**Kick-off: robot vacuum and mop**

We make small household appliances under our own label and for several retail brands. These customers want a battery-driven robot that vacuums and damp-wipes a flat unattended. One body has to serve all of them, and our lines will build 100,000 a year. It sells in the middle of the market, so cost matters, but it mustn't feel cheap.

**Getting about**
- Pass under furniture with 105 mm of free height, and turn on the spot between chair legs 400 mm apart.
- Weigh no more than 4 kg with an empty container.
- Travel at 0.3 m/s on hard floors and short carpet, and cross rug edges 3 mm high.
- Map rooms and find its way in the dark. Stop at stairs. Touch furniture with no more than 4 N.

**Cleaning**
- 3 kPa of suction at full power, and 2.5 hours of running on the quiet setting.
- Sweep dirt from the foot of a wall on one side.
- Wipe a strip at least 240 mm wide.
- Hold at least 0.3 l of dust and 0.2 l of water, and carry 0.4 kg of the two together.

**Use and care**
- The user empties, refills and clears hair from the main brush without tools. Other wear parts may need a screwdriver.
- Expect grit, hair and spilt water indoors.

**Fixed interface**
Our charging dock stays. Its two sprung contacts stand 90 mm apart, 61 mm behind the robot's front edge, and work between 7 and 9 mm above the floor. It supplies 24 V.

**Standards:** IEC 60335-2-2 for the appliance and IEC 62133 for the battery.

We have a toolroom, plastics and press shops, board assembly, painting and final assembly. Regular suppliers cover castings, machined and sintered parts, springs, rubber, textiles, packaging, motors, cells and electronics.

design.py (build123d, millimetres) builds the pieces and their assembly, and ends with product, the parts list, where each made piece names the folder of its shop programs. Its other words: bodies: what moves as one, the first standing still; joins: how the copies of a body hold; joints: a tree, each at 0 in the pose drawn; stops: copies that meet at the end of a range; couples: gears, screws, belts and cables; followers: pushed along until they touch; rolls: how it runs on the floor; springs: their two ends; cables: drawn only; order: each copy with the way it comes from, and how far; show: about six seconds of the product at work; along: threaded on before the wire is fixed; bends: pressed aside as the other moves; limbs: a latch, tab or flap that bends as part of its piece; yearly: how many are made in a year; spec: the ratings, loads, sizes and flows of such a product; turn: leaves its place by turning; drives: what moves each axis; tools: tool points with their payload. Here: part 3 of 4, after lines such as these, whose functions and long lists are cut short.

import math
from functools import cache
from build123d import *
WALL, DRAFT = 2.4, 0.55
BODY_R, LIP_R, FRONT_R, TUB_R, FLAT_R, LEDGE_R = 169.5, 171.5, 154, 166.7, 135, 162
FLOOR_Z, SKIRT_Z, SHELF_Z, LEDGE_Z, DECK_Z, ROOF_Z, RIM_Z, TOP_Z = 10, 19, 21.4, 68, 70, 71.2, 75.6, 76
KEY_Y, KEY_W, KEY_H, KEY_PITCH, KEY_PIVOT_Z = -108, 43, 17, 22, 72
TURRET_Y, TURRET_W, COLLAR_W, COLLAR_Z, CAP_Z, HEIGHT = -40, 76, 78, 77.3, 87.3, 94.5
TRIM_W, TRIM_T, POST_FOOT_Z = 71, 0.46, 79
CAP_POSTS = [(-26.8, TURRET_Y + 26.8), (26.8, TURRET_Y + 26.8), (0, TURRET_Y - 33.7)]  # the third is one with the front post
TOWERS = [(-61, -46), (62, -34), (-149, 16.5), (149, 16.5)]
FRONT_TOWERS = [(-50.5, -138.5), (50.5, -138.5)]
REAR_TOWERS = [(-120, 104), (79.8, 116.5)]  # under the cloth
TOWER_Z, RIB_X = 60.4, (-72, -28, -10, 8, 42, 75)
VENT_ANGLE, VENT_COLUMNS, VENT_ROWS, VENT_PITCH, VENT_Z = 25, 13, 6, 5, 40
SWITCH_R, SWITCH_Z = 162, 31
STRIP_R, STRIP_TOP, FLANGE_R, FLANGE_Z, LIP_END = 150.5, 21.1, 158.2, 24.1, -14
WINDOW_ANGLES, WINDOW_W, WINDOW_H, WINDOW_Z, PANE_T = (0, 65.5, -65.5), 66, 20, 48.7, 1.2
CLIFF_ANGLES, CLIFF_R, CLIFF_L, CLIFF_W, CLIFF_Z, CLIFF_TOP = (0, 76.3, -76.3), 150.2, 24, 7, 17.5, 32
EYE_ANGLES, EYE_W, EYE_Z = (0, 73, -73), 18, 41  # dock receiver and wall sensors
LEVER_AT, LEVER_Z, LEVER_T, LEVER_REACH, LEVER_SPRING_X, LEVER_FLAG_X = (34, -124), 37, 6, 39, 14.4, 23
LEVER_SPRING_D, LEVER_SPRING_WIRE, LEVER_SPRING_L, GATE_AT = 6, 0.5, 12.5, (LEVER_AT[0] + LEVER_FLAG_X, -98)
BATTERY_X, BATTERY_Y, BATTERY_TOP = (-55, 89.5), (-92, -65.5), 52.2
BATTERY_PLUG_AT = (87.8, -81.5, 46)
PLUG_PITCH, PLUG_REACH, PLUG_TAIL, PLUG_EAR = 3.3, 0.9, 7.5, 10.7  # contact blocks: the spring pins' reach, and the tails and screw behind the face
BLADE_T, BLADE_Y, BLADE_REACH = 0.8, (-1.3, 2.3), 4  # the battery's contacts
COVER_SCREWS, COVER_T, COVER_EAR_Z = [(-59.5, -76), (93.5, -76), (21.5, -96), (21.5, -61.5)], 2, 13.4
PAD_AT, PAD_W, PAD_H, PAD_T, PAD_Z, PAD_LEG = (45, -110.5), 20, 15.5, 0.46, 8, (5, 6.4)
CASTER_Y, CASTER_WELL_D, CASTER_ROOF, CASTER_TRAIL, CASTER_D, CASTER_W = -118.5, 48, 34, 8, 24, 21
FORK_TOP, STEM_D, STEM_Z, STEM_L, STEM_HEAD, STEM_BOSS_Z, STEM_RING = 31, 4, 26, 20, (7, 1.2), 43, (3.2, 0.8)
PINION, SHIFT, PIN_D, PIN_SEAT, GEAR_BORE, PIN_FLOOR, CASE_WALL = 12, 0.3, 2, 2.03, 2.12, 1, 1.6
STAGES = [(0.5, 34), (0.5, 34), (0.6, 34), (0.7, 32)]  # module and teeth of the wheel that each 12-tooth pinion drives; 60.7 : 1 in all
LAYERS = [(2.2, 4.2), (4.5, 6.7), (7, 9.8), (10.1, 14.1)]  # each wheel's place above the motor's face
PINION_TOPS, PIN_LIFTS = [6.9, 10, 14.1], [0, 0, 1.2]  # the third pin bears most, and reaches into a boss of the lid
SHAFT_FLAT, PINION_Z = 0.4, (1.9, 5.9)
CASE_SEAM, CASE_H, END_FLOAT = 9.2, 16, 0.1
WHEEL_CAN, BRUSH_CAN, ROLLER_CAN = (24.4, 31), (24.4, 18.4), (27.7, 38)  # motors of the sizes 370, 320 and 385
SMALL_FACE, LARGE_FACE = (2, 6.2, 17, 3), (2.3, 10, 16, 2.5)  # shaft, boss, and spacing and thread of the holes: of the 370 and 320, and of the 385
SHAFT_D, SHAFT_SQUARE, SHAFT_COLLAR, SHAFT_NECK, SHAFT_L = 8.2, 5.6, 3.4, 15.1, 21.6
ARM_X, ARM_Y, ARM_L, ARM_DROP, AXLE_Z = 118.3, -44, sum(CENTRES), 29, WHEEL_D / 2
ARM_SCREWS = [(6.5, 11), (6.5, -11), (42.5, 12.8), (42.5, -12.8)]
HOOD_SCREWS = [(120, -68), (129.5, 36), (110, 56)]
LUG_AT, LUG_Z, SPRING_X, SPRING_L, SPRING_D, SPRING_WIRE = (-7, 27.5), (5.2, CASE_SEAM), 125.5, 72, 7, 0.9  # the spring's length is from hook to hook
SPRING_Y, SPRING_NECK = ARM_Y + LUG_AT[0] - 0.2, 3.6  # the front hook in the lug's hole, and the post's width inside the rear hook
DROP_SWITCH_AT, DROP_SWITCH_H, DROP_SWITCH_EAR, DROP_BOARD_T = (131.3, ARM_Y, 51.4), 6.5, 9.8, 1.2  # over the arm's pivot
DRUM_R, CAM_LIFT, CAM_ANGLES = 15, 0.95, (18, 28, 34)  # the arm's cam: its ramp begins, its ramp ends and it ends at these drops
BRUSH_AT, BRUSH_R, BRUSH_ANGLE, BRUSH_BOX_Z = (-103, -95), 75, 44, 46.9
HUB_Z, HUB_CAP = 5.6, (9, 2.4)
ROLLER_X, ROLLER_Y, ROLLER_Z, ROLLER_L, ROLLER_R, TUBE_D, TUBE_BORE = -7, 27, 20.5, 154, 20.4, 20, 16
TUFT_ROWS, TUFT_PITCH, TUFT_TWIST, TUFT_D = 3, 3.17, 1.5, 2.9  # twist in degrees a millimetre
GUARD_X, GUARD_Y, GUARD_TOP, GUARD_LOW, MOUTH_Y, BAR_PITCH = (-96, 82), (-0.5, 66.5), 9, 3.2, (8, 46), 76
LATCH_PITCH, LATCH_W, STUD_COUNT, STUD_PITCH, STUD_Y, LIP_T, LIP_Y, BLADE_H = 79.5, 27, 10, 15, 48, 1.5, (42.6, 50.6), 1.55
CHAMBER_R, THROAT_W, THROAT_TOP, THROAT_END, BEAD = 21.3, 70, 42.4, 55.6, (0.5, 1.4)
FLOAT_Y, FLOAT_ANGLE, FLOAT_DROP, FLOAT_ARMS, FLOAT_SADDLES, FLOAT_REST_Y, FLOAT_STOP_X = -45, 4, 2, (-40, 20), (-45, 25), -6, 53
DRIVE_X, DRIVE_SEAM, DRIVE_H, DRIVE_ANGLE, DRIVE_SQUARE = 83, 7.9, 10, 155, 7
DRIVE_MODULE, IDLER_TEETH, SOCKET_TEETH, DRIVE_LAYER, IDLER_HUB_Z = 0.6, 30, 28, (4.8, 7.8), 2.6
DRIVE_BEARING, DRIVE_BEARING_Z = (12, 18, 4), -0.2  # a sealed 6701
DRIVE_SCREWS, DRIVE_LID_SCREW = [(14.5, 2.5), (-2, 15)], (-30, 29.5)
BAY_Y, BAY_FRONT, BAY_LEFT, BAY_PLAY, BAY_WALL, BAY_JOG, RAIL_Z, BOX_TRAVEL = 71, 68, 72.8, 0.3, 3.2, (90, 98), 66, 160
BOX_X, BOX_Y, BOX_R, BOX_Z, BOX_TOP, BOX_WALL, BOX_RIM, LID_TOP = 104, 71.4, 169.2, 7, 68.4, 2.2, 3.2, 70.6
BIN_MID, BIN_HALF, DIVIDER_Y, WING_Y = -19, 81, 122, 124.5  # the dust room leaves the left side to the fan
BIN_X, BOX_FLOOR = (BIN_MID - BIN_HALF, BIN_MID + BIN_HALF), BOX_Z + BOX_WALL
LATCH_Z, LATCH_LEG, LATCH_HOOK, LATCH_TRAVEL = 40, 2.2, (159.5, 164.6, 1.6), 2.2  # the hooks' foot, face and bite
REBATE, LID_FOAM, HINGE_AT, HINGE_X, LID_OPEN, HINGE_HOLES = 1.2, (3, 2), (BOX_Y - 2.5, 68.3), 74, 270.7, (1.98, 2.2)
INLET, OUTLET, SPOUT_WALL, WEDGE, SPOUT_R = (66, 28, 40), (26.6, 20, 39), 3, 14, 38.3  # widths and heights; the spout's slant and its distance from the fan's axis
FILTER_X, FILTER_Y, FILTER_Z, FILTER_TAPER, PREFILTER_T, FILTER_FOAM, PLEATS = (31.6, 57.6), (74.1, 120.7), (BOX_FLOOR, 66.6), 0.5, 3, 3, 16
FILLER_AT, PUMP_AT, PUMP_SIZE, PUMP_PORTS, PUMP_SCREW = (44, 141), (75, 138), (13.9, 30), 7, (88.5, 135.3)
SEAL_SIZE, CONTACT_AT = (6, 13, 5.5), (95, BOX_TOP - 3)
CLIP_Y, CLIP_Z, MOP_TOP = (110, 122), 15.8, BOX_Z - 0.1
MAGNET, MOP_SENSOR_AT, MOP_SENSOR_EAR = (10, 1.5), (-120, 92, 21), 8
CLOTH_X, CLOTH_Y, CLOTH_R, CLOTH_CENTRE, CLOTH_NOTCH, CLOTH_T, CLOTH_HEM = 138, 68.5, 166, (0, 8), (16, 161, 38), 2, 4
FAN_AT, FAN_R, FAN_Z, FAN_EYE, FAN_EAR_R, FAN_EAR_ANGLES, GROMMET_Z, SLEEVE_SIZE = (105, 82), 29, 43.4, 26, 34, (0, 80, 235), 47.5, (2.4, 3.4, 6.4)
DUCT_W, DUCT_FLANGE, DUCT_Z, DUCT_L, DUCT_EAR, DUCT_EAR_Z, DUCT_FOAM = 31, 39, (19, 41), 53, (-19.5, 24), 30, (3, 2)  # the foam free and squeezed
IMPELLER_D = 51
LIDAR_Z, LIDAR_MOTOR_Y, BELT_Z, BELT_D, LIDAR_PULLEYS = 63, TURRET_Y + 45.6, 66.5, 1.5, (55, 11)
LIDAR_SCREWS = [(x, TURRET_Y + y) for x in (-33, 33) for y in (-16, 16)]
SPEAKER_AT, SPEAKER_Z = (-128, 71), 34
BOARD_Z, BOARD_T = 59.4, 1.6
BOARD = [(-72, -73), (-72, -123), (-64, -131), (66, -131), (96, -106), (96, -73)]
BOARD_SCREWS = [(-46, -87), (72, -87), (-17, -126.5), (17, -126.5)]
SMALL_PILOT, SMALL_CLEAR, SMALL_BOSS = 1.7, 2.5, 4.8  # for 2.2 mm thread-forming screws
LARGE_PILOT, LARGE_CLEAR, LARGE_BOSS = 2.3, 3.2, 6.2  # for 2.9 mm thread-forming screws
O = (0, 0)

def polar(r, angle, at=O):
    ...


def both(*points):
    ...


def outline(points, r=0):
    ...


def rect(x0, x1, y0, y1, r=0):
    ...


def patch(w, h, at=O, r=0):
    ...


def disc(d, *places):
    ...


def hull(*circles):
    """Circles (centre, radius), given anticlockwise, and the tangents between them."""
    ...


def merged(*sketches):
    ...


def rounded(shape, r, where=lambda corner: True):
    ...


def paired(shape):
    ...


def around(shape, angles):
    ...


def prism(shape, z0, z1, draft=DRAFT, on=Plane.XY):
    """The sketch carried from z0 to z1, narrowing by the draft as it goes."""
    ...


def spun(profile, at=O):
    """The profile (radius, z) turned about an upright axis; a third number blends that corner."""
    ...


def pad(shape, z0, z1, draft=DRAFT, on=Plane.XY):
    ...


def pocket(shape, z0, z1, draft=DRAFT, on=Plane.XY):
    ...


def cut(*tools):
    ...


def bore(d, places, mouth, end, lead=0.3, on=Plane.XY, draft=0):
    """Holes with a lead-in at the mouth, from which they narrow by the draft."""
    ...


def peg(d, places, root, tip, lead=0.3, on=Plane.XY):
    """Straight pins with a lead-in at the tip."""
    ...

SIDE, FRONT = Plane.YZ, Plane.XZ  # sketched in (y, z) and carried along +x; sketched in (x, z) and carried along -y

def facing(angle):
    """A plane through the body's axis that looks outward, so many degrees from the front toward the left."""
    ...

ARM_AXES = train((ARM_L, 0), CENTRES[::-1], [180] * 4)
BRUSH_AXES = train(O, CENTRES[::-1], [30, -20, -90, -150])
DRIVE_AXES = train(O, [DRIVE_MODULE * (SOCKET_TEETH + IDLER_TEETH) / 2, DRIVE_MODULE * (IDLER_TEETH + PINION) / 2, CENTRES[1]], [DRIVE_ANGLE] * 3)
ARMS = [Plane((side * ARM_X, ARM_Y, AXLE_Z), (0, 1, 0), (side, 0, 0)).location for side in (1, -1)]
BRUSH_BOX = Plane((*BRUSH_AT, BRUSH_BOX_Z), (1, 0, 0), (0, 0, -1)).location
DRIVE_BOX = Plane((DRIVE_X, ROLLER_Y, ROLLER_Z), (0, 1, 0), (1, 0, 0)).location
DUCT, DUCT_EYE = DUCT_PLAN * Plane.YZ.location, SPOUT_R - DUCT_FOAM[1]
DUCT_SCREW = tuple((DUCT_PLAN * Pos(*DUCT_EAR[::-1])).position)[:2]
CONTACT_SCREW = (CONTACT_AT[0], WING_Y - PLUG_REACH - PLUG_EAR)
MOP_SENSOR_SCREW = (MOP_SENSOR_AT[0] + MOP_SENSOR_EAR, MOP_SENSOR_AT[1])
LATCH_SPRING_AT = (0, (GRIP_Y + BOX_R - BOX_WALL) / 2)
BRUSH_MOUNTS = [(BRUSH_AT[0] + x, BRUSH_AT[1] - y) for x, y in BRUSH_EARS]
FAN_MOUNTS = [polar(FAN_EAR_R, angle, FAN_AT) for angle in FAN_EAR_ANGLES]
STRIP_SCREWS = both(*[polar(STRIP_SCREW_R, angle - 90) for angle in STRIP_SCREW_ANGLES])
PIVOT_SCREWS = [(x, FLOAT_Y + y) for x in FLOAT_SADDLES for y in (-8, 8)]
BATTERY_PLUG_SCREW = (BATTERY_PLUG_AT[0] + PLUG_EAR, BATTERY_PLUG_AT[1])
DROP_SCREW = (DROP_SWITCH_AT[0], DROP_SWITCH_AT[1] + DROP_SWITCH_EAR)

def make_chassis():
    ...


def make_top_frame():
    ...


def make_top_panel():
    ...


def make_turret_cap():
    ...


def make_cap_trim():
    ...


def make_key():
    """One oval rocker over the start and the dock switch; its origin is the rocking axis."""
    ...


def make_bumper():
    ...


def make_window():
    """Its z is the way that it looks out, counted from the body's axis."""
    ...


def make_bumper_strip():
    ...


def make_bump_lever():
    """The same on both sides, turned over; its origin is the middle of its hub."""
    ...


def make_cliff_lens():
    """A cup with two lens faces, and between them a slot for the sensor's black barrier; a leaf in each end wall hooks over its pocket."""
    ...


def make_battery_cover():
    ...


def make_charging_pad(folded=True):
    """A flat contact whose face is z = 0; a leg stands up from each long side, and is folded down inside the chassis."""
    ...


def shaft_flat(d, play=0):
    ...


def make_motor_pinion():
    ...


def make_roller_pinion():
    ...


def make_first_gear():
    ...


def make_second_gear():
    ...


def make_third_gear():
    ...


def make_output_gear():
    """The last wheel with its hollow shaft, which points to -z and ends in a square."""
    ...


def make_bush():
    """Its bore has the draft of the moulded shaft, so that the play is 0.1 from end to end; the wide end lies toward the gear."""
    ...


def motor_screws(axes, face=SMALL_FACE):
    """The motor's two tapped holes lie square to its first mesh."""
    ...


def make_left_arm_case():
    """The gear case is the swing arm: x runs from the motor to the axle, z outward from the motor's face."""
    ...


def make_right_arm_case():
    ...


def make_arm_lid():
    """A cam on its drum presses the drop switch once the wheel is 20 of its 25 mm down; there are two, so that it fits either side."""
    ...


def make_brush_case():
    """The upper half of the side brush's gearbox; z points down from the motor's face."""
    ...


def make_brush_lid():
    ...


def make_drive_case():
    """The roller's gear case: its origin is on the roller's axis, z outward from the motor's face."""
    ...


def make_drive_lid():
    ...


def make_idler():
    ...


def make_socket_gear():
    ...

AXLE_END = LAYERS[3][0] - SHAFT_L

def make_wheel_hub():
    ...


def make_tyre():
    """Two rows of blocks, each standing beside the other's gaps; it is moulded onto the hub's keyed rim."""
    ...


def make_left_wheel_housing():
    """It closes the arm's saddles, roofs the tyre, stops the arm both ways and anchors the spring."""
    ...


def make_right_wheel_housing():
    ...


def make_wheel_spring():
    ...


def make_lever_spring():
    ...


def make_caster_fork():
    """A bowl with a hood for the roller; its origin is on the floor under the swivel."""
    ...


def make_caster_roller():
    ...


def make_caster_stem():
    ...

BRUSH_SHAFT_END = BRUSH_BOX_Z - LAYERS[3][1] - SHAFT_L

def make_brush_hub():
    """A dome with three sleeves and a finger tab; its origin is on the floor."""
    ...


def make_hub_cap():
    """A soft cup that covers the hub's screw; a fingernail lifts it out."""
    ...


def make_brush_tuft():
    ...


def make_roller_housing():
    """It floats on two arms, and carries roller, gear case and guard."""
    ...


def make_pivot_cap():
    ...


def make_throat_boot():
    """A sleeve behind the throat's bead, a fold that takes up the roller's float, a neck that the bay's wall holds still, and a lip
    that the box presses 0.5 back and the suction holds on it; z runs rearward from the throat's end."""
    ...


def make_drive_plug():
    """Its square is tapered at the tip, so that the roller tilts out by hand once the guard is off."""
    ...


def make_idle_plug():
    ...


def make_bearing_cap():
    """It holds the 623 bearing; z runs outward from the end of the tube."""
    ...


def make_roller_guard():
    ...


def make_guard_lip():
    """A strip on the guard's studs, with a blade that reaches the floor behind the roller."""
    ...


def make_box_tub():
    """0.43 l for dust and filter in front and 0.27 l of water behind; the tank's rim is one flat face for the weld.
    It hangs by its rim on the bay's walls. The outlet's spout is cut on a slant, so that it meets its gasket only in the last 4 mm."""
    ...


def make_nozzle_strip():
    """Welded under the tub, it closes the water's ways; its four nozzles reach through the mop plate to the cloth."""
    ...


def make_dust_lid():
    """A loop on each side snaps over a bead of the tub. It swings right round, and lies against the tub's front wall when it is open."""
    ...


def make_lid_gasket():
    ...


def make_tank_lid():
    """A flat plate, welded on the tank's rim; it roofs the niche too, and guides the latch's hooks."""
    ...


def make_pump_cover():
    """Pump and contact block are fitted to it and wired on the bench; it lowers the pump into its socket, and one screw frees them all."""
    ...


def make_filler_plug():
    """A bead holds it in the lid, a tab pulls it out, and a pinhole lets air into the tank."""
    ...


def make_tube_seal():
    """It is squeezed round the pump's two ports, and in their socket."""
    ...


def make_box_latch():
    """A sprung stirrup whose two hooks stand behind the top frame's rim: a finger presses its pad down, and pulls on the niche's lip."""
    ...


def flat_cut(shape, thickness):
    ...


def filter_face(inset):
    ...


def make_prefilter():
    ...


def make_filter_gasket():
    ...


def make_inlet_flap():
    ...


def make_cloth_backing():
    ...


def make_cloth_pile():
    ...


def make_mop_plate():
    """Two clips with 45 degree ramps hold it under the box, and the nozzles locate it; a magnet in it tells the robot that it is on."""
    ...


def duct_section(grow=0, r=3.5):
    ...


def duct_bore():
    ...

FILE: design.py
def duct_holes():
    """The fan's eye, with a bar that keeps fingers out, and the screw hole."""
    holes = [(disc(FAN_EYE - 1) - patch(2, FAN_EYE), (0, DUCT_EYE), DUCT_Z[1] - 4.5), (disc(SMALL_CLEAR + 0.2), DUCT_EAR, DUCT_EAR_Z - 0.5)]
    return [prism(Pos(*at) * hole, -DUCT_Z[1] - 2, -low, on=FRONT) for hole, at, low in holes]


def make_fan_duct():
    """It turns the air from the box's spout up into the fan; z runs from its flange toward the fan, and y is up."""
    (z0, z1), (ear_x, ear_z) = DUCT_Z, DUCT_EAR
    with BuildPart() as duct:
        pad(rect(-DUCT_FLANGE / 2, DUCT_FLANGE / 2, z0 - 3.5, RAIL_Z - 0.1), 0, 2, 0)
        pad(duct_section(), 0, DUCT_L)
        pad(rect(-DUCT_W / 2 - 1, DUCT_W / 2 + 1, z1 - 2.4, z1 + 2), 0, DUCT_L)
        pocket(rect(-DUCT_W, DUCT_W, z1 + 1, z1 + 3), 2, DUCT_L, 0)
        pad(rect(ear_x - 3.7, 1 - DUCT_W / 2, DUCT_EAR_Z - 0.2, DUCT_EAR_Z + 2.2), 0, ear_z + 4, 0.5)
        cut(duct_bore(), *duct_holes())
    return duct.part


def make_duct_gasket():
    return flat_cut(duct_section(3, 2) - duct_section(-1.8, 2), DUCT_FOAM[0])


def make_fan_gasket():
    return flat_cut(disc(FAN_EYE + 6) - disc(FAN_EYE - 1), 2)


def make_battery_pad():
    return flat_cut(patch(120, 18, r=2), 2)


def make_main_board():
    return flat_cut(outline(BOARD, 2) - disc(2.7, *BOARD_SCREWS), BOARD_T)


# ================================================================ bought parts
def pan_screw(d, length, head_d, head_h, point):
    with BuildPart() as screw:
        add(spun([(0, -length), (d * (0.1 if point > 1 else 0.38), -length), (d / 2, point - length), (d / 2, 0), (head_d / 2, 0), (head_d / 2, 0.55 * head_h), (0.32 * head_d, head_h), (0, head_h)]))
        pocket(patch(0.55 * head_d, 0.12 * head_d) + patch(0.12 * head_d, 0.55 * head_d), head_h, 0.45 * head_h, 0)
    return screw.part


def small_screw(length):
    return pan_screw(2.2, length, 4.2, 1.83, 1.76)


def large_screw(length):
    return pan_screw(2.9, length, 5.5, 2.41, 2.32)


def ring(bore_d, d, height):
    return flat_cut(disc(d) - disc(bore_d), height)


def dowel(d, length):
    with BuildPart() as pin:
        add(spun([(0, 0), (0.4 * d, 0), (d / 2, 0.1 * d), (d / 2, length - 0.1 * d), (0.4 * d, length), (0, length)]))
    return pin.part


def make_stem_ring():
    with BuildPart() as o_ring:
        Torus(sum(STEM_RING) / 2, STEM_RING[1] / 2)
    return o_ring.part


def motor_can(d, length, face=SMALL_FACE):
    """Can and field magnets; its face is z = 0, with a boss and two tapped holes, and the terminals stand on the far end."""
    shaft, boss_d, holes, thread = face
    with BuildPart() as can:
        add(spun([(shaft / 2 + 0.05, 1.4), (boss_d / 2, 1.4), (boss_d / 2, 0), (d / 2 - 0.8, 0), (d / 2, -0.8), (d / 2, -length), (shaft / 2 + 0.05, -length)]))
        pocket(disc(d - 7), -4.5, 1.6 - length, 0)
        pocket(disc(thread, (0, holes / 2), (0, -holes / 2)), 0, -4, 0)
        pad(paired(patch(0.6, 2, (9, 0))), -length, -length - 1.5, 0)
    return can.part


def armature(d, top, bottom):
    """Three wound poles and the commutator under them."""
    pad(disc(d) - around(rect(d / 2 - 2, d, -0.8, 0.8), (0, 120, 240)), top, bottom + 2.5, 0)
    pad(disc(5), bottom + 2.5, bottom, 0)


def rotor(d, length, tail=0, face=SMALL_FACE):
    with BuildPart() as shaft:
        add(Pos(Z=-length - tail) * dowel(face[0], length + tail + PINION_Z[1]))
        pocket(shaft_flat(face[0]), *PINION_Z, 0)
        armature(d - 7.6, -5, 1.8 - length)
    return shaft.part


def make_encoder_board():
    with BuildPart() as board:
        pad(disc(24) - disc(4), -32.5, -33.5, 0)
        pad(rect(-6.5, 6.5, 7, 13), -33.5, -38, 0)
        pad(paired(patch(3, 1.6, (3, -7.5))), -33.5, -36, 0)
    return board.part


def make_drop_switch():
    """It hangs under a small board, which takes one screw."""
    with BuildPart() as switch:
        pad(patch(5.8, 12.8), 0, DROP_SWITCH_H, 0)
        pocket(patch(3, 1.4), 0, 3, 0)
        pad(rect(-2.9, 2.9, -6.4, DROP_SWITCH_EAR + 3) - disc(SMALL_CLEAR, (0, DROP_SWITCH_EAR)), DROP_SWITCH_H, DROP_SWITCH_H + DROP_BOARD_T, 0)
        pad(merged(*[patch(0.9, 0.5, (0, y)) for y in (-5, 0, 5)]), DROP_SWITCH_H, 8, 0)
    return switch.part


def make_drop_plunger():
    with BuildPart() as plunger:
        tip = AXLE_Z + DRUM_R + 0.15 - DROP_SWITCH_AT[2]
        pad(rounded(rect(-0.65, 0.65, tip, 2), 0.6, lambda corner: corner.Y < 0), -1.45, 1.45, 0, SIDE)
    return plunger.part


def make_tufted_tube():
    """Three V-shaped rows of tufts, trimmed short where the guard's bars cross; z runs along it from its middle."""
    count = int(ROLLER_L / 2 / TUFT_PITCH) - 1
    with BuildPart() as tube:
        pad(disc(TUBE_D) - disc(TUBE_BORE) - patch(2.1, 2.1, (TUBE_BORE / 2, 0)), -ROLLER_L / 2, ROLLER_L / 2, 0)
        tufts = []
        for k in range(-count, count + 1):
            z = k * TUFT_PITCH
            tip = 14.8 if abs(abs(z) - BAR_PITCH / 2) < 1 else ROLLER_R
            tuft = prism(disc(TUFT_D, (0, z)), 9.4, tip, 0, SIDE)
            tufts += [Rot(Z=221 + TUFT_TWIST * abs(z) + 360 * row / TUFT_ROWS) * tuft for row in range(TUFT_ROWS)]
        add(tufts, clean=False)
    return tube.part


def make_lidar_base():
    screws = [(x, y - TURRET_Y) for x, y in LIDAR_SCREWS]
    motor = (0, LIDAR_MOTOR_Y - TURRET_Y)
    with BuildPart() as base:
        pad(merged(hull((O, 31.5), (motor, 13.5)), *[hull((O, 10), (at, 4.4)) for at in screws]) - disc(LARGE_CLEAR, *screws) - disc(4, motor), LIDAR_Z - 3, LIDAR_Z, 0)
        pad(disc(42), LIDAR_Z, LIDAR_Z + 7.5, 0)
        bore(36.98, [O], LIDAR_Z + 7.5, LIDAR_Z + 0.5)
        pocket(disc(32), LIDAR_Z + 0.5, LIDAR_Z - 1, 0)
        pad(patch(6, 10, (-8, -8)), LIDAR_Z - 3, LIDAR_Z - 7.5, 0)
    return base.part


def make_lidar_head():
    groove = LIDAR_PULLEYS[0] / 2 - BELT_D / 2
    with BuildPart() as head:
        add(spun([(0, LIDAR_Z + 0.2), (12.51, LIDAR_Z + 0.2), (12.51, LIDAR_Z + 7.5), (14, LIDAR_Z + 7.5), (14, ROOF_Z + 0.3), (24, ROOF_Z + 0.3), (24, BELT_Z - 2), (groove + 1.5, BELT_Z - 2),
                  (groove + 1.5, BELT_Z - 1.2), (groove, BELT_Z - 0.8), (groove, BELT_Z + 0.8), (groove + 1.5, BELT_Z + 1.2), (groove + 1.5, ROOF_Z), (30.5, ROOF_Z + 1), (30.5, 89), (29, 90.5), (0, 90.5)]))
        pocket(merged(disc(6, (-11, 82.5)), disc(8, (9, 82.5))), -32, -24, 0, FRONT)
    return head.part


def make_lidar_motor():
    with BuildPart() as motor:
        pad(disc(24.4) - disc(2.1), LIDAR_Z - 3, LIDAR_Z - 14.3, 0)
        pocket(disc(18), LIDAR_Z - 4, LIDAR_Z - 13.3, 0)
    return motor.part


def make_lidar_pulley():
    groove = LIDAR_PULLEYS[1] / 2 - BELT_D / 2
    with BuildPart() as pulley:
        add(spun([(0, LIDAR_Z - 14), (1, LIDAR_Z - 14), (1, BELT_Z - 2), (groove + 1.5, BELT_Z - 2), (groove + 1.5, BELT_Z - 1.2), (groove, BELT_Z - 0.8), (groove, BELT_Z + 0.8),
                  (groove + 1.5, BELT_Z + 1.2), (groove + 1.5, BELT_Z + 2), (0, BELT_Z + 2)]))
        armature(17.4, LIDAR_Z - 4.5, LIDAR_Z - 13.1)
    return pulley.part


def make_lidar_belt():
    loop = lambda grow: hull((O, LIDAR_PULLEYS[0] / 2 + grow), ((0, LIDAR_MOTOR_Y - TURRET_Y), LIDAR_PULLEYS[1] / 2 + grow))
    with BuildPart() as belt:
        pad(loop(BELT_D / 2) - loop(-BELT_D / 2), BELT_Z - BELT_D / 2, BELT_Z + BELT_D / 2, 0)
        fillet(belt.edges().filter_by(lambda edge: edge.bounding_box().size.Z < 0.1), BELT_D / 3)
    return belt.part


def make_fan_scroll():
    """It draws from below and blows out along +x; its motor and driver sit on top."""
    scroll = lambda inset, mouth: disc(2 * (FAN_R - inset)) + rect(0, mouth, inset - FAN_R, -9 - inset)
    ears = [polar(FAN_EAR_R, angle) for angle in FAN_EAR_ANGLES]
    with BuildPart() as fan:
        pad(scroll(0, 35), FAN_Z, FAN_Z + 18.6, 0)
        pad(merged(*[hull((O, 4.4), (at, 4.4)) for at in ears]) - disc(5, *ears), GROMMET_Z + 2.5, GROMMET_Z + 4.5, 0)
        pocket(scroll(1.6, 36), FAN_Z + 1.6, FAN_Z + 17, 0)
        pad(disc(32) + rect(-5, 5, -19, 0), FAN_Z + 18.6, FAN_Z + 25, 0)
        pocket(disc(FAN_EYE - 1), FAN_Z, FAN_Z + 2, 0)
        pocket(disc(3.1), FAN_Z + 16, FAN_Z + 24, 0)
    return fan.part


def make_fan_impeller():
    """At 24000 rpm its rim runs at 64 m/s, which gives 3 kPa."""
    tip = IMPELLER_D / 2 - 0.5
    blade = outline([polar(11, 0), polar(18, 14), polar(tip, 34), polar(tip, 37), polar(18, 18.5), polar(11, 6)])
    with BuildPart() as impeller:
        pad(disc(IMPELLER_D), FAN_Z + 15, FAN_Z + 16.2, 0)
        pad(around(blade, range(0, 360, 40)), FAN_Z + 15, FAN_Z + 3.4, 0)
        pad(disc(IMPELLER_D) - disc(FAN_EYE - 1), FAN_Z + 3.4, FAN_Z + 2.4, 0)
        pad(disc(3), FAN_Z + 16.2, FAN_Z + 23.5, 0)
    return impeller.part


def make_grommet():
    with BuildPart() as grommet:
        add(spun([(SLEEVE_SIZE[1] / 2, 0), (3.8, 0), (3.8, 2.5), (2.5, 2.5), (2.5, 4.5), (3.8, 4.5), (3.8, 7), (SLEEVE_SIZE[1] / 2, 7)]))
    return grommet.part


def make_battery():
    """Four 18650 cells, two long and two high, with their protection board, in a sleeve. Three slots in its left end, flared upward and lined
    with spring clips, slide onto the blades; turned round, it doesn't go in."""
    _, y, z = BATTERY_PLUG_AT
    half = [(BLADE_T / 2, z - 2), (BLADE_T / 2, z + 2.5), (BLADE_T / 2 + 0.9, z + 5)]
    slot = outline(half + [(-at, height) for at, height in reversed(half)])
    with BuildPart() as pack:
        pad(patch(20.6, 38.8, (sum(BATTERY_Y) / 2, FLOOR_Z + COVER_T + 19.4), 8), BATTERY_X[0] + 2.6, BATTERY_X[1] - 2.6, 0, SIDE)
        pocket(merged(*[Pos(y + k * PLUG_PITCH, 0) * slot for k in (-1, 0, 1)]), BATTERY_PLUG_AT[0] - BLADE_REACH - 0.8, BATTERY_X[1], 0, SIDE)
    return pack.part


def make_filter():
    """Deep pleats, 350 cm2 of paper, in a frame that tapers downward; the prefilter lies in its upstream side. 8 l/s lose 0.45 kPa in it."""
    (x0, x1), (y0, y1), (z0, z1) = FILTER_X, FILTER_Y, FILTER_Z
    folds = [(x0 + PREFILTER_T + 1.8 if k % 2 else x1 - 1.8, y0 + 2 + k * (y1 - y0 - 4) / 2 / PLEATS) for k in range(2 * PLEATS + 1)]
    with BuildPart() as cassette:
        pad(rect(x0, x1, y0, y1), z1, z0, FILTER_TAPER)
        pocket(filter_face(2.5), x0, x1, 0, SIDE)
        pad(outline([(x + 1.2, y) for x, y in folds] + [(x - 1.2, y) for x, y in reversed(folds)]), z0 + 1, z1 - 1, 0)
    return cassette.part


def make_pump():
    d, h = PUMP_SIZE
    with BuildPart() as pump:
        pad(disc(d), 0, h, 0)
        peg(2.4, [(0, side * PUMP_PORTS / 2) for side in (1, -1)], h, h + 5)
    return pump.part


def make_contact_block():
    with BuildPart() as block:
        pad(patch(10, 6) - disc(2.58, *both((PLUG_PITCH, 0))), 0, 4.5, 0)
    return block.part


def contact_holder(holes):
    with BuildPart() as block:
        pad(patch(10, 6) - holes, 0, -6.5, 0)
        pad(rect(-3, 3, -14, -6) - disc(SMALL_CLEAR, (0, -PLUG_EAR)), 3, 1.4, 0, FRONT)
    return block.part


def make_contact_pin():
    with BuildPart() as pin:
        peg(1.6, [O], -PLUG_TAIL, PLUG_REACH)
    return pin.part


def blade_slots():
    return merged(*[rect(k * PLUG_PITCH - BLADE_T / 2 + 0.01, k * PLUG_PITCH + BLADE_T / 2 - 0.01, *BLADE_Y) for k in (-1, 0, 1)])


def make_contact_blade():
    with BuildPart() as blade:
        pad(patch(BLADE_T, BLADE_Y[1] - BLADE_Y[0], (0, sum(BLADE_Y) / 2)), -PLUG_TAIL, BLADE_REACH, 0)
    return blade.part


def make_mop_sensor():
    """A Hall switch under a small board, with a socket on top and an ear for one screw."""
    with BuildPart() as sensor:
        pad(rect(-4, MOP_SENSOR_EAR + 3, -3, 3, 1) - disc(SMALL_CLEAR, (MOP_SENSOR_EAR, 0)), 0, DROP_BOARD_T, 0)
        pad(patch(1.6, 2.9), 0, -1, 0)
        pad(patch(2.9, 5), DROP_BOARD_T, 5.5, 0)
    return sensor.part


def make_cliff_sensor():
    """Its black body reaches through the lens between emitter and receiver; its socket stands up through the pocket's roof."""
    with BuildPart() as sensor:
        pad(patch(CLIFF_L - 2.5, CLIFF_W - 2.5, r=1) - paired(patch(1.4, 2.6, (CLIFF_L / 2 - 1.25, 0))), CLIFF_TOP - 2.3, CLIFF_TOP - 7, 0)
        pad(disc(3, *both((4.5, 0))) + patch(4, CLIFF_W - 2.7), CLIFF_TOP - 7, CLIFF_Z + 1.6, 0)
        pad(patch(1.1, CLIFF_W - 3.1), CLIFF_Z + 1.6, CLIFF_Z, 0)
        pad(patch(6, 2.9, (0, 0.4)), CLIFF_TOP - 2.3, CLIFF_TOP + 2, 0)  # JST SH, 4 ways
    return sensor.part


def make_eye():
    """Infrared emitter and receiver in a holder that slides down onto the chassis wall."""
    with BuildPart() as eye:
        wall = disc(2 * FRONT_R + 0.1) - disc(2 * FRONT_R - 5.1)
        pad(rect(-EYE_W / 2 - 2.5, EYE_W / 2 + 2.5, -155.4, -149.2) - (wall - rect(-EYE_W / 2, EYE_W / 2, -200, 0)), EYE_Z, LEDGE_Z - 0.05, 0)
        peg(5, both((4.5, WINDOW_Z)), 155, 158.5, 1.2, FRONT)
        pad(rect(-3.5, 3.5, -150, -147), 58, 63, 0)
    return eye.part


def make_light_gate():
    """A slotted light gate; its origin is under its screw."""
    with BuildPart() as gate:
        pad(rect(-3, 3, -8, 3, 1) - disc(SMALL_CLEAR), 0, 1.6, 0)
        pad(rect(-3, 3, -17, -7), 0, 10, 0)
        pocket(rect(-4, 4, -18, -10), 3.4, 6.6, 0)
    return gate.part


def make_power_switch():
    with BuildPart() as switch:
        pad(patch(13.4, 8.4), 0, -12, 0)
        pad(patch(15, 10.5, r=1), 0, 1.5, 0)
        pad(outline([(-7.5, -2.8), (7.5, -2.8), (6.6, -7), (-6.6, -7)]), -2, 2, 0, FRONT)
        pad(outline([(-5, 1.5), (5, 1.5), (5, 4.2), (0, 2.6), (-5, 2.2)]), -3.2, 3.2, 0, FRONT)
    return switch.part


def make_speaker():
    with BuildPart() as speaker:
        add(spun([(0, 0), (14.05, 0), (14.05, 5), (12.5, 5), (5, 3), (0, 4)]))
    return speaker.part


def make_push_switch():
    with BuildPart() as switch:
        pad(patch(6, 6), 0, 3.5, 0)
        pocket(disc(3.6), 3.5, 1.5, 0)
    return switch.part


def make_push_stem():
    with BuildPart() as stem:
        pad(disc(3.5), 2, 5, 0)
    return stem.part


# ================================================================ places
OVER = Rot(X=180)
UPRIGHT = lambda x, y, z: Plane((x, y, z), (0, 1, 0), (1, 0, 0)).location  # z of the piece along +x


def phases(axes, counts, first=0):
    """How far each gear of a train is turned so that the teeth mesh; counts: the teeth of each pair, from the output back."""
    angles = [first]
    for a, b, (driven, driving) in zip(axes, axes[1:], counts):
        heading = math.degrees(math.atan2(b[1] - a[1], b[0] - a[0]))
        angles.append(heading + 180 + 180 / driving - (angles[-1] - heading) * driven / driving)
    return [Pos(*at) * Rot(Z=angle) for at, angle in zip(axes, angles)]


PAIRS = [(z, PINION) for m, z in reversed(STAGES)]
DRIVE_PAIRS = [(SOCKET_TEETH, IDLER_TEETH), (IDLER_TEETH, PINION), (STAGES[1][1], PINION)]
BOXES = [(ARMS[0], ARM_AXES), (ARMS[1], ARM_AXES), (BRUSH_BOX, BRUSH_AXES), (DRIVE_BOX, DRIVE_AXES)]
GEARS = [[box * place for place in phases(axes, PAIRS, first)] for (box, axes), first in zip(BOXES, (0, 0, -BRUSH_ANGLE))]
DRIVE_GEARS = [DRIVE_BOX * place for place in phases(DRIVE_AXES, DRIVE_PAIRS)]
MOTORS = [box * Pos(*axes[-1]) * Rot(Z=motor_screws(axes)[0]) for box, axes in BOXES]
ROTORS = [gears[-1] for gears in (*GEARS, DRIVE_GEARS)]
ROLLER = UPRIGHT(ROLLER_X, ROLLER_Y, ROLLER_Z)
IDLE_END = ROLLER * Pos(Z=-ROLLER_L / 2) * OVER
LEVERS = [Pos(*LEVER_AT, LEVER_Z), Pos(-LEVER_AT[0], LEVER_AT[1], LEVER_Z) * Rot(Y=180)]
LEVER_SPRINGS = [(side * (LEVER_AT[0] + LEVER_SPRING_X), LEVER_AT[1] + 2.5, LEVER_Z) for side in (1, -1)]
WHEEL_SPRINGS = [(side * SPRING_X, SPRING_Y, AXLE_Z + LUG_AT[1]) for side in (1, -1)]
DROP_SWITCHES = [Pos(side * DROP_SWITCH_AT[0], *DROP_SWITCH_AT[1:]) for side in (1, -1)]
PUSH_SWITCHES = [Pos(side * KEY_PITCH / 2, KEY_Y, BOARD_Z + BOARD_T) for side in (1, -1)]
CLIFFS = [Rot(Z=angle) * Pos(0, -CLIFF_R) for angle in CLIFF_ANGLES]
BRUSH, LIDAR, CASTER, FAN = Pos(*BRUSH_AT) * Rot(Z=BRUSH_ANGLE), Pos(0, TURRET_Y), Pos(0, CASTER_Y), Pos(*FAN_AT)
CASTER_AXLE = UPRIGHT(0, CASTER_Y + CASTER_TRAIL, CASTER_D / 2)
FILTER_LEAN = Pos(FILTER_X[1], 0, FILTER_Z[1]) * Rot(Y=FILTER_TAPER) * UPRIGHT(0, 0, -FILTER_Z[1])
BATTERY_PLUG = Pos(*BATTERY_PLUG_AT) * Rot(Z=180) * UPRIGHT(0, 0, 0)
BAY_PLUG, BOX_PLUG = [Pos(CONTACT_AT[0], y, CONTACT_AT[1]) * Rot(Z=90) * UPRIGHT(0, 0, 0) for y in (WING_Y - PLUG_REACH, WING_Y)]
PUMP_TOP, LATCH_SPRING = BOX_FLOOR + SEAL_SIZE[2] + PUMP_SIZE[1], Vector(*LATCH_SPRING_AT, LATCH_Z - LEVER_SPRING_L)
POLES = both((PLUG_PITCH, 0))
FLAP_Y = BOX_Y + BOX_WALL + (BOX_TOP - INLET[2]) * math.tan(math.radians(DRAFT))


def at_each(points, z, turn=Rot()):
    return [Pos(x, y, z) * turn for x, y in points]


if __name__ == "__main__":
    screw_6, screw_9, screw_13, screw_16, large_9 = small_screw(6.5), small_screw(9.5), small_screw(13), small_screw(16), large_screw(9.5)
    motor_screw, washer, gear_pin, drive_pin, hinge_pin = pan_screw(3, 5, 5.6, 2.4, 0.36), ring(2.7, 6, 0.5), dowel(PIN_D, CASE_H - 2 * PIN_FLOOR), dowel(PIN_D, DRIVE_H - 2 * PIN_FLOOR), dowel(2, 10)
    window, lever, lever_spring, gate, lens, cliff_sensor, eye = make_window(), make_bump_lever(), make_lever_spring(), make_light_gate(), make_cliff_lens(), make_cliff_sensor(), make_eye()
    pinion, first_gear, second_gear, third_gear, output_gear, bush = make_motor_pinion(), make_first_gear(), make_second_gear(), make_third_gear(), make_output_gear(), make_bush()
    arm_lid, hub, tyre, wheel_spring, drop_switch, drop_plunger = make_arm_lid(), make_wheel_hub(), make_tyre(), make_wheel_spring(), make_drop_switch(), make_drop_plunger()

    wheel_motor, wheel_rotor, encoder, magnet = motor_can(*WHEEL_CAN), rotor(*WHEEL_CAN, 6), make_encoder_board(), ring(2.04, 12, 2.5)
    charging_pad, tuft, pivot_cap, grommet, push_switch, push_stem = make_charging_pad(), make_brush_tuft(), make_pivot_cap(), make_grommet(), make_push_switch(), make_push_stem()
    sleeve, contact_pin, contact_pad, blade, roller_screw = ring(*SLEEVE_SIZE), make_contact_pin(), flat_cut(disc(2.6), 4.5), make_contact_blade(), pan_screw(2.5, 5, 5, 2.12, 0.3)
    assembly = Compound(children=[
        Location() * make_chassis(),  # Chassis-1
        Location() * make_top_frame(),  # Top frame-1
        Location() * make_top_panel(),  # Top panel-1
        *[place * large_9 for place in at_each(TOWERS + FRONT_TOWERS + REAR_TOWERS, TOWER_Z - WALL, OVER)],  # Body screw
        Location() * make_turret_cap(),  # Turret cap-1
        Pos(0, TURRET_Y, HEIGHT - TRIM_T) * make_cap_trim(),  # Cap trim-1
        *[place * screw_9 for place in at_each(CAP_POSTS, DECK_Z, OVER)],  # Cap screw
        Pos(0, KEY_Y, KEY_PIVOT_Z) * make_key(),  # Key-1
        Location() * make_bumper(),  # Bumper-1
        Location() * make_bumper_strip(),  # Bumper strip-1
        *[place * screw_6 for place in at_each(STRIP_SCREWS, STRIP_TOP, OVER)],  # Strip screw
        *[facing(angle).location * window for angle in WINDOW_ANGLES],  # Window
        *[place * lever for place in LEVERS],  # Bump lever
        *[Pos(at) * Rot(X=-90) * lever_spring for at in LEVER_SPRINGS],  # Lever spring
        Pos(LATCH_SPRING) * lever_spring,  # Lever spring-3
        *[place * washer for place in at_each(both(LEVER_AT), LEVER_Z + LEVER_T / 2 + 0.2)],  # Lever washer
        *[place * screw_6 for place in at_each(both(LEVER_AT), LEVER_Z + LEVER_T / 2 + 0.7)],  # Lever screw
        *[place * gate for place in at_each(both(GATE_AT), LEVER_Z - 5)],  # Light gate
        *[place * screw_6 for place in at_each(both(GATE_AT), LEVER_Z - 3.4)],  # Gate screw
        *[place * lens for place in CLIFFS],  # Cliff lens
        *[place * cliff_sensor for place in CLIFFS],  # Cliff sensor
        *[Rot(Z=angle) * eye for angle in EYE_ANGLES],  # Infrared eye
        *[place * charging_pad for place in at_each(both(PAD_AT), PAD_Z - PAD_T)],  # Charging pad
        Location() * make_battery(),  # Battery-1
        BATTERY_PLUG * contact_holder(blade_slots()),  # Battery contacts-1
        *[BATTERY_PLUG * place * blade for place in at_each([*POLES, O], 0)],  # Battery contact pin
        Pos(*BATTERY_PLUG_SCREW, BATTERY_PLUG_AT[2] - 1.4) * screw_6,  # Contact screw-1
        Pos(sum(BATTERY_X) / 2, sum(BATTERY_Y) / 2, BATTERY_TOP - 2) * make_battery_pad(),  # Battery pad-1
        Location() * make_battery_cover(),  # Battery cover-1
        *[place * screw_6 for place in at_each(COVER_SCREWS, COVER_EAR_Z - 1.5, OVER)],  # Cover screw
        ARMS[0] * make_left_arm_case(),  # Left arm case-1
        ARMS[1] * make_right_arm_case(),  # Right arm case-1
        *[arm * arm_lid for arm in ARMS],  # Arm lid
        *[arm * place * screw_6 for arm in ARMS for place in at_each(ARM_SCREWS, CASE_SEAM + 1.8)],  # Arm screw
        *[place * wheel_motor for place in MOTORS[:2]],  # Wheel motor
        *[place * wheel_rotor for place in ROTORS[:2]],  # Wheel rotor
        *[arm * Rot(Z=angle) * encoder for arm, angle in zip(ARMS, (0, 180))],  # Encoder board
        *[place * Pos(Z=-36.8) * magnet for place in ROTORS[:2]],  # Encoder magnet
        *[box * place * motor_screw for box, axes in BOXES[:3] for place in at_each(motor_screws(axes)[1], CASE_WALL)],  # Motor screw
        *[DRIVE_BOX * place * roller_screw for place in at_each(motor_screws(DRIVE_AXES, LARGE_FACE)[1], CASE_WALL)],  # Roller motor screw
        *[place * pinion for place in ROTORS[:3]],  # Motor pinion
        ROTORS[3] * make_roller_pinion(),  # Roller pinion-1
        *[gears[3] * Pos(Z=LAYERS[0][0]) * first_gear for gears in GEARS],  # First gear
        *[gears[2] * Pos(Z=LAYERS[1][0]) * second_gear for gears in GEARS],  # Second gear
        DRIVE_GEARS[2] * Pos(Z=LAYERS[0][0]) * second_gear,  # Second gear-4
        *[gears[1] * Pos(Z=LAYERS[2][0]) * third_gear for gears in GEARS],  # Third gear
        *[gears[0] * Pos(Z=LAYERS[3][0]) * output_gear for gears in GEARS[:2]],  # Output gear
        GEARS[2][0] * Pos(Z=LAYERS[3][1]) * OVER * output_gear,  # Output gear-3
        *[box * Pos(*at, PIN_FLOOR + lift) * gear_pin for box, axes in BOXES[:3] for at, lift in zip(axes[3:0:-1], PIN_LIFTS)],  # Gear pin
        *[gears[0] * Pos(Z=LAYERS[3][0] - SHAFT_COLLAR - END_FLOAT) * OVER * bush for gears in GEARS[:2]],  # Bush
        BRUSH_BOX * Pos(Z=LAYERS[3][1] + SHAFT_COLLAR + END_FLOAT) * bush,  # Bush-3
        *[gears[0] * hub for gears in GEARS[:2]],  # Wheel hub
        *[gears[0] * tyre for gears in GEARS[:2]],  # Tyre
        *[gears[0] * Pos(Z=AXLE_END - 2) * OVER * large_9 for gears in GEARS[:2]],  # Hub screw
        Pos(*BRUSH_AT, BRUSH_SHAFT_END - 2) * OVER * large_9,  # Hub screw-3
        Location() * make_left_wheel_housing(),  # Left wheel housing-1
        Location() * make_right_wheel_housing(),  # Right wheel housing-1
        *[place * large_9 for place in at_each(both(*HOOD_SCREWS), AXLE_Z + WALL)],  # Housing screw
        *[Pos(at) * Rot(X=-90) * wheel_spring for at in WHEEL_SPRINGS],  # Wheel spring
        *[place * drop_switch for place in DROP_SWITCHES],  # Drop switch
        *[place * drop_plunger for place in DROP_SWITCHES],  # Drop plunger
        *[place * screw_6 for place in at_each(both(DROP_SCREW), DROP_SWITCH_AT[2] + DROP_SWITCH_H + DROP_BOARD_T)],  # Switch screw
        CASTER * make_caster_fork(),  # Caster fork-1
        CASTER * Pos(Z=STEM_Z) * make_caster_stem(),  # Caster stem-1
        CASTER * Pos(Z=STEM_BOSS_Z + 0.5) * make_stem_ring(),  # Stem ring-1
        CASTER_AXLE * make_caster_roller(),  # Caster roller-1
        CASTER_AXLE * Pos(Z=-14) * dowel(3, 28),  # Caster pin-1
        BRUSH_BOX * make_brush_case(),  # Brush case-1
        BRUSH_BOX * make_brush_lid(),  # Brush lid-1
        *[place * screw_9 for place in at_each(BRUSH_MOUNTS, BRUSH_BOX_Z - CASE_SEAM + 2)],  # Brush box screw
        MOTORS[2] * motor_can(*BRUSH_CAN),  # Brush motor-1
        ROTORS[2] * rotor(*BRUSH_CAN),  # Brush rotor-1
        BRUSH * make_brush_hub(),  # Brush hub-1
        BRUSH * Pos(Z=HUB_Z) * make_hub_cap(),  # Hub cap-1
        *[BRUSH * Rot(Z=angle) * tuft for angle in (0, 120, 240)],  # Brush tuft
        Location() * make_roller_housing(),  # Roller housing-1
        *[place * pivot_cap for place in at_each([(x, FLOAT_Y) for x in FLOAT_SADDLES], ROLLER_Z + 2.7, Rot(Z=90))],  # Pivot cap
        *[place * screw_6 for place in at_each(PIVOT_SCREWS, ROLLER_Z + 4.7)],  # Pivot screw
        Pos(ROLLER_X, THROAT_END, (THROAT_TOP + ROLLER_Z) / 2) * Rot(X=-90) * make_throat_boot(),  # Throat boot-1
        ROLLER * make_tufted_tube(),  # Tufted tube-1
        ROLLER * Pos(Z=ROLLER_L / 2) * make_drive_plug(),  # Drive plug-1
        IDLE_END * make_idle_plug(),  # Idle plug-1
        IDLE_END * Pos(Z=-8) * dowel(3, 16),  # Roller pin-1
        IDLE_END * Pos(Z=3.4) * ring(3, 5.2, 4),  # Roller bearing inner-1
        IDLE_END * Pos(Z=3.4) * ring(5.3, 10, 4),  # Roller bearing outer-1
        IDLE_END * make_bearing_cap(),  # Bearing cap-1
        DRIVE_BOX * make_drive_case(),  # Drive case-1
        DRIVE_BOX * make_drive_lid(),  # Drive lid-1
        *[DRIVE_BOX * place * screw_16 for place in at_each(DRIVE_SCREWS, DRIVE_H)],  # Drive screw
        DRIVE_BOX * Pos(*DRIVE_LID_SCREW, DRIVE_H) * screw_6,  # Drive lid screw-1
        *[DRIVE_BOX * Pos(*at, PIN_FLOOR) * drive_pin for at in DRIVE_AXES[1:3]],  # Drive pin
        DRIVE_GEARS[0] * make_socket_gear(),  # Socket gear-1
        DRIVE_BOX * Pos(Z=DRIVE_BEARING_Z) * ring(DRIVE_BEARING[0], 13.8, DRIVE_BEARING[2]),  # Drive bearing inner-1
        DRIVE_BOX * Pos(Z=DRIVE_BEARING_Z) * ring(13.9, *DRIVE_BEARING[1:]),  # Drive bearing outer-1
        DRIVE_GEARS[1] * make_idler(),  # Idler-1
        MOTORS[3] * motor_can(*ROLLER_CAN, LARGE_FACE),  # Roller motor-1
        ROTORS[3] * rotor(*ROLLER_CAN, face=LARGE_FACE),  # Roller rotor-1
        Location() * make_roller_guard(),  # Roller guard-1
        Pos(Z=GUARD_LOW - LIP_T) * make_guard_lip(),  # Guard lip-1
        DUCT * make_fan_duct(),  # Fan duct-1
        Pos(*DUCT_SCREW, DUCT_EAR_Z + 2) * screw_6,  # Duct screw-1
        DUCT * Pos(Z=-DUCT_FOAM[0]) * make_duct_gasket(),  # Duct gasket-1
        FAN * Pos(Z=DUCT_Z[1] + 1) * make_fan_gasket(),  # Fan gasket-1
        FAN * make_fan_scroll(),  # Fan-1
        FAN * make_fan_impeller(),  # Impeller-1
        *[place * grommet for place in at_each(FAN_MOUNTS, GROMMET_Z)],  # Grommet
        *[place * sleeve for place in at_each(FAN_MOUNTS, GROMMET_Z)],  # Fan sleeve
        *[place * washer for z in (GROMMET_Z - 0.5, GROMMET_Z + SLEEVE_SIZE[2]) for place in at_each(FAN_MOUNTS, z)],  # Fan washer
        *[place * screw_13 for place in at_each(FAN_MOUNTS, GROMMET_Z + SLEEVE_SIZE[2] + 0.5)],  # Fan screw
        LIDAR * make_lidar_base(),  # Lidar base-1
        LIDAR * Pos(Z=LIDAR_Z + 0.5) * ring(28.9, 37, 7),  # Lidar bearing outer-1
        LIDAR * Pos(Z=LIDAR_Z + 0.5) * ring(25, 28.8, 7),  # Lidar bearing inner-1
        LIDAR * make_lidar_head(),  # Lidar head-1
        Pos(0, LIDAR_MOTOR_Y) * make_lidar_motor(),  # Lidar motor-1
        Pos(0, LIDAR_MOTOR_Y) * make_lidar_pulley(),  # Lidar pulley-1
        LIDAR * make_lidar_belt(),  # Lidar belt-1
        *[place * large_9 for place in at_each(LIDAR_SCREWS, LIDAR_Z - 3, OVER)],  # Lidar screw
        Pos(Z=BOARD_Z) * make_main_board(),  # Main board-1
        *[place * screw_6 for place in at_each(BOARD_SCREWS, BOARD_Z + BOARD_T)],  # Board screw
        *[place * push_switch for place in PUSH_SWITCHES],  # Push switch
        *[place * push_stem for place in PUSH_SWITCHES],  # Push stem
        Rot(Z=VENT_ANGLE) * UPRIGHT(SWITCH_R, 0, SWITCH_Z) * make_power_switch(),  # Power switch-1
        Pos(*SPEAKER_AT, SPEAKER_Z) * make_speaker(),  # Speaker-1
        BAY_PLUG * contact_holder(disc(1.585, *POLES)),  # Spring contacts-1
        *[BAY_PLUG * place * contact_pin for place in at_each(POLES, 0)],  # Bay contact pin
        Pos(*CONTACT_SCREW, CONTACT_AT[1] - 1.4) * screw_6,  # Contact screw-2
        Pos(*MOP_SENSOR_AT) * make_mop_sensor(),  # Mop sensor-1
        Pos(*MOP_SENSOR_SCREW, MOP_SENSOR_AT[2] + DROP_BOARD_T) * screw_6,  # Switch screw-3
        Location() * make_box_tub(),  # Box tub-1
        Location() * make_tank_lid(),  # Tank lid-1
        Location() * make_dust_lid(),  # Dust lid-1
        *[UPRIGHT(BIN_MID + x - 5, *HINGE_AT) * hinge_pin for x in (HINGE_X, -HINGE_X)],  # Hinge pin
        Pos(*FILLER_AT, LID_TOP - 1.7) * make_filler_plug(),  # Filler plug-1
        Location() * make_box_latch(),  # Box latch-1
        Location() * make_nozzle_strip(),  # Nozzle strip-1
        Location() * make_pump_cover(),  # Pump cover-1
        Pos(*PUMP_SCREW, BOX_TOP - 0.2) * screw_6,  # Cover screw-5
        Pos(Z=BOX_TOP - LID_FOAM[1]) * make_lid_gasket(),  # Lid gasket-1
        Pos(*PUMP_AT, BOX_FLOOR) * make_tube_seal(),  # Tube seal-1
        Location() * make_filter(),  # Filter-1
        UPRIGHT(FILTER_X[0] + 0.5, 0, 0) * make_prefilter(),  # Prefilter-1
        FILTER_LEAN * make_filter_gasket(),  # Filter gasket-1
        Pos(0, FLAP_Y + 0.5, INLET[2]) * Rot(X=90 + DRAFT) * Pos(0, -INLET[2]) * make_inlet_flap(),  # Inlet flap-1
        Pos(*PUMP_AT, PUMP_TOP) * OVER * make_pump(),  # Pump-1
        BOX_PLUG * make_contact_block(),  # Contact block-1
        *[BOX_PLUG * place * contact_pad for place in at_each(POLES, 0)],  # Contact pad
        Location() * make_mop_plate(),  # Mop plate-1
        Pos(*MOP_SENSOR_AT[:2], MOP_TOP - MAGNET[1]) * flat_cut(disc(MAGNET[0]), MAGNET[1]),  # Mop magnet-1
        Pos(Z=CLOTH_T) * make_cloth_backing(),  # Cloth backing-1
        Location() * make_cloth_pile(),  # Cloth pile-1
    ])


# ================================================================ the product
LEFT, RIGHT, REAR, AHEAD, UP, DOWN = [1, 0, 0], [-1, 0, 0], [0, 1, 0], [0, -1, 0], [0, 0, 1], [0, 0, -1]
SIDES = [(1, "left", 1), (2, "right", -1)]  # copy number, name, sign of x
BLACK, GLOSS, WHITE = "#202022 plastic", "#2c2c2e plastic", "#ecebe4 plastic"
ACETAL, NYLON, FILLED = "acetal (POM)", "PA6", "PA6-GF30"
SMALL_THREADS, LARGE_THREADS = [[{"male": False, "d": d, "pitch": pitch, "from": [0, y, 0], "to": [0, y, -4]} for y in (holes / 2, -holes / 2)]
                                for (_, _, holes, d), pitch in ((SMALL_FACE, 0.5), (LARGE_FACE, 0.45))]
WHEEL_MOTOR, BRUSH_MOTOR, ROLLER_MOTOR = "DC motor RS-370 14.4 V 8 W 6000 rpm", "DC motor RF-320 14.4 V 2 W 9000 rpm", "DC motor RS-385 14.4 V 14 W 10000 rpm"
BATTERY_BLADES, BAY_SPRINGS, BOX_PADS = "3-pole blade contact block 10 A", "2-pole spring contact block 1 A", "2-pole contact pad block 1 A"
BLOWER, LDS = "brushless DC motor with impeller, scroll and driver (suction fan) 14.4 V 40 W 24000 rpm", "laser distance sensor module 5 V 2 W with its motor and belt"


def made(material, finish, *names, **words):
    return {name: {"folder": name.lower().replace(" ", "_"), "material": material, "finish": finish, **words} for name in names}


def standard(size, *names, **words):
    return {name: {"bought": size, **words} for name in names}


def unit(name, finish, material, grams, **words):
    return {"bought": name, "finish": finish, "material": material, "grams": grams, **words}


def copies(name, *numbers):
    """Copies by their numbers: one, or the first and the last."""
    return [f"{name}-{k}" for k in range(numbers[0], numbers[-1] + 1)]


def hinge(name, on, at, axis, **words):
    return {"name": name, "type": "hinge", "on": on, "moves": name, "at": list(at), "axis": axis, **words}


def slide(name, on, at, axis, travel, **words):
    return {"name": name, "type": "slide", "on": on, "moves": name, "at": list(at), "axis": axis, "range": travel, **words}


def put(names, way=None, travel=30, **words):
    step = {"put": [names] if isinstance(names, str) else names, **words}
    return {**step, "from": way, "travel": travel} if way else step


def gear_train(output, k):
    """The bodies of a four-stage gearbox from the output back, each with the gear on it."""
    return [(output, f"Output gear-{k}"), (f"{output} third gear", f"Third gear-{k}"), (f"{output} second gear", f"Second gear-{k}"),
            (f"{output} first gear", f"First gear-{k}"), (f"{output} rotor", f"Motor pinion-{k}")]


TRAINS = [  # bodies and gears, tooth pairs, places, carrier, axis
    (gear_train("left wheel", 1), PAIRS, GEARS[0], "left arm", LEFT),
    (gear_train("right wheel", 2), PAIRS, GEARS[1], "right arm", LEFT),
    (gear_train("side brush", 3), PAIRS, GEARS[2], "frame", UP),
    ([("roller", "Socket gear-1"), ("roller idler", "Idler-1"), ("roller gear", "Second gear-4"), ("roller rotor", "Roller pinion-1")], DRIVE_PAIRS, DRIVE_GEARS, "roller float", LEFT),
]
BODIES = {
    "frame": ["Chassis-1"],
    "bumper": ["Bumper-1", "Bumper strip-1", *copies("Window", 1, 3), *copies("Strip screw", 1, 8)],
    "key": ["Key-1"],
    "caster": ["Caster fork-1", "Caster stem-1", "Stem ring-1", "Caster pin-1"],
    "caster roller": ["Caster roller-1"],
    "roller float": ["Roller housing-1", "Throat boot-1", "Bearing cap-1", "Roller bearing outer-1", "Drive case-1", "Drive lid-1", *copies("Drive screw", 1, 2), "Drive lid screw-1",
                     *copies("Drive pin", 1, 2), "Roller motor-1", *copies("Roller motor screw", 1, 2), "Drive bearing outer-1", "Roller guard-1", "Guard lip-1"],
    "fan": ["Impeller-1"],
    "lidar": ["Lidar head-1", "Lidar bearing inner-1"],
    "lidar rotor": ["Lidar pulley-1"],
    "box": ["Box tub-1", "Tank lid-1", "Nozzle strip-1", "Filler plug-1", "Pump cover-1", "Cover screw-5", "Filter-1", "Prefilter-1", "Filter gasket-1", "Inlet flap-1", "Pump-1", "Tube seal-1",
            "Contact block-1", *copies("Contact pad", 1, 2), "Mop plate-1", "Mop magnet-1", "Cloth backing-1", "Cloth pile-1", "Lever spring-3"],
    "box latch": ["Box latch-1"],
    "dust lid": ["Dust lid-1", "Lid gasket-1", *copies("Hinge pin", 1, 2)],
    **{name: [gear] for gears, *_ in TRAINS for name, gear in gears},
}
BODIES["side brush"] += ["Brush hub-1", "Hub cap-1", *copies("Brush tuft", 1, 3), "Hub screw-3"]
BODIES["side brush rotor"] += ["Brush rotor-1"]
BODIES["roller"] += ["Tufted tube-1", "Drive plug-1", "Idle plug-1", "Roller pin-1", "Roller bearing inner-1", "Drive bearing inner-1"]
BODIES["roller rotor"] += ["Roller rotor-1"]
for k, name, sign in SIDES:
    BODIES[f"{name} arm"] = [f"{name.title()} arm case-1", f"Arm lid-{k}", *copies("Arm screw", 4 * k - 3, 4 * k), f"Wheel motor-{k}", f"Encoder board-{k}",
                             *copies("Motor screw", 2 * k - 1, 2 * k), *copies("Gear pin", 3 * k - 2, 3 * k), f"Bush-{k}"]
    BODIES[f"{name} wheel"] += [f"Wheel hub-{k}", f"Tyre-{k}", f"Hub screw-{k}"]
    BODIES[f"{name} wheel rotor"] += [f"Wheel rotor-{k}", f"Encoder magnet-{k}"]
    BODIES.update({f"{name} lever": [f"Bump lever-{k}"], f"{name} drop switch": [f"Drop plunger-{k}"], f"{name} button": [f"Push stem-{k}"]})


def gear_steps(k, way):
    return [put(f"{gear} gear-{k}", way) for gear in ("First", "Second", "Third", "Output")]

def wheel_steps(k, name, sign):
    out, inward, side = [sign, 0, 0], [-sign, 0, 0], name.title()
    return [
        {"group": f"{name} motor", "steps": [put([f"Wheel motor-{k}", f"Wheel rotor-{k}"]), put(f"Encoder board-{k}", inward), put(f"Encoder magnet-{k}", inward)]},
        {"group": f"{name} wheel", "steps": [put(f"Wheel hub-{k}"), put(f"Tyre-{k}", out)]},
        {"group": f"{name} arm", "steps": [
            put(f"{side} arm case-1"), put(f"Bush-{k}", out), put(copies("Gear pin", 3 * k - 2, 3 * k), out), put(f"@{name} motor", inward, 40),
            put(copies("Motor screw", 2 * k - 1, 2 * k), out), put(f"Motor pinion-{k}", out), *gear_steps(k, out), put(f"Arm lid-{k}", out), put(copies("Arm screw", 4 * k - 3, 4 * k), out),
            put(f"@{name} wheel", inward, 60), put(f"Hub screw-{k}", inward)]},
        put(f"@{name} arm", UP, 80), put(f"{side} wheel housing-1", UP, 60), put(copies("Housing screw", 3 * k - 2, 3 * k), UP, 50),
        put([f"Drop switch-{k}", f"Drop plunger-{k}"], UP), put(f"Switch screw-{k}", UP), put(f"Wheel spring-{k}", UP),
    ]


def cable(d, colour, *way, start="frame", end="frame"):
    """A lead along straight runs between the given corners, each rounded to more than three diameters."""
    corners = [Vector(point) for point in way]
    runs = [(b - a).normalized() for a, b in zip(corners, corners[1:])]
    through = [[start, corners[0], runs[0]]]
    for corner, before, after in zip(corners[1:], runs, runs[1:]):
        lead = 3.3 * d * math.tan(math.radians(before.get_angle(after)) / 2)
        through += [[end, corner - before * lead, before], [end, corner + after * lead, after]]
    through.append([end, corners[-1], runs[-1]])
    return {"d": d, "finish": colour, "through": [[body, list(at), list(heading)] for body, at, heading in through]}


def pair(d, colours, *way, ends=None, **bodies):
    """Two cores side by side; ends: the terminals from which they start."""
    cores = []
    for k, (colour, side) in enumerate(zip(colours.split(), (1, -1))):
        corners = [Vector(point) + Vector(0.35, 0.35, 0.3) * side * d for point in way]
        cores.append(cable(d, f"{colour} plastic", *(ends[k] if ends else []), *corners, **bodies))
    return cores


def terminals(motor, can, reach):
    """Both terminals of a motor, each with a first corner so far behind it."""
    return [[(motor * Pos(side * 9, 0, -can[1] - behind)).position for behind in (1.4, *reach)] for side in (1, -1)]


def tails(plug, *way):
    """The first corners of the leads on the two poles of a contact block, from y and z in the block's own frame."""
    return [[(plug * Pos(x, y, z)).position for y, z in way] for x, _ in POLES]
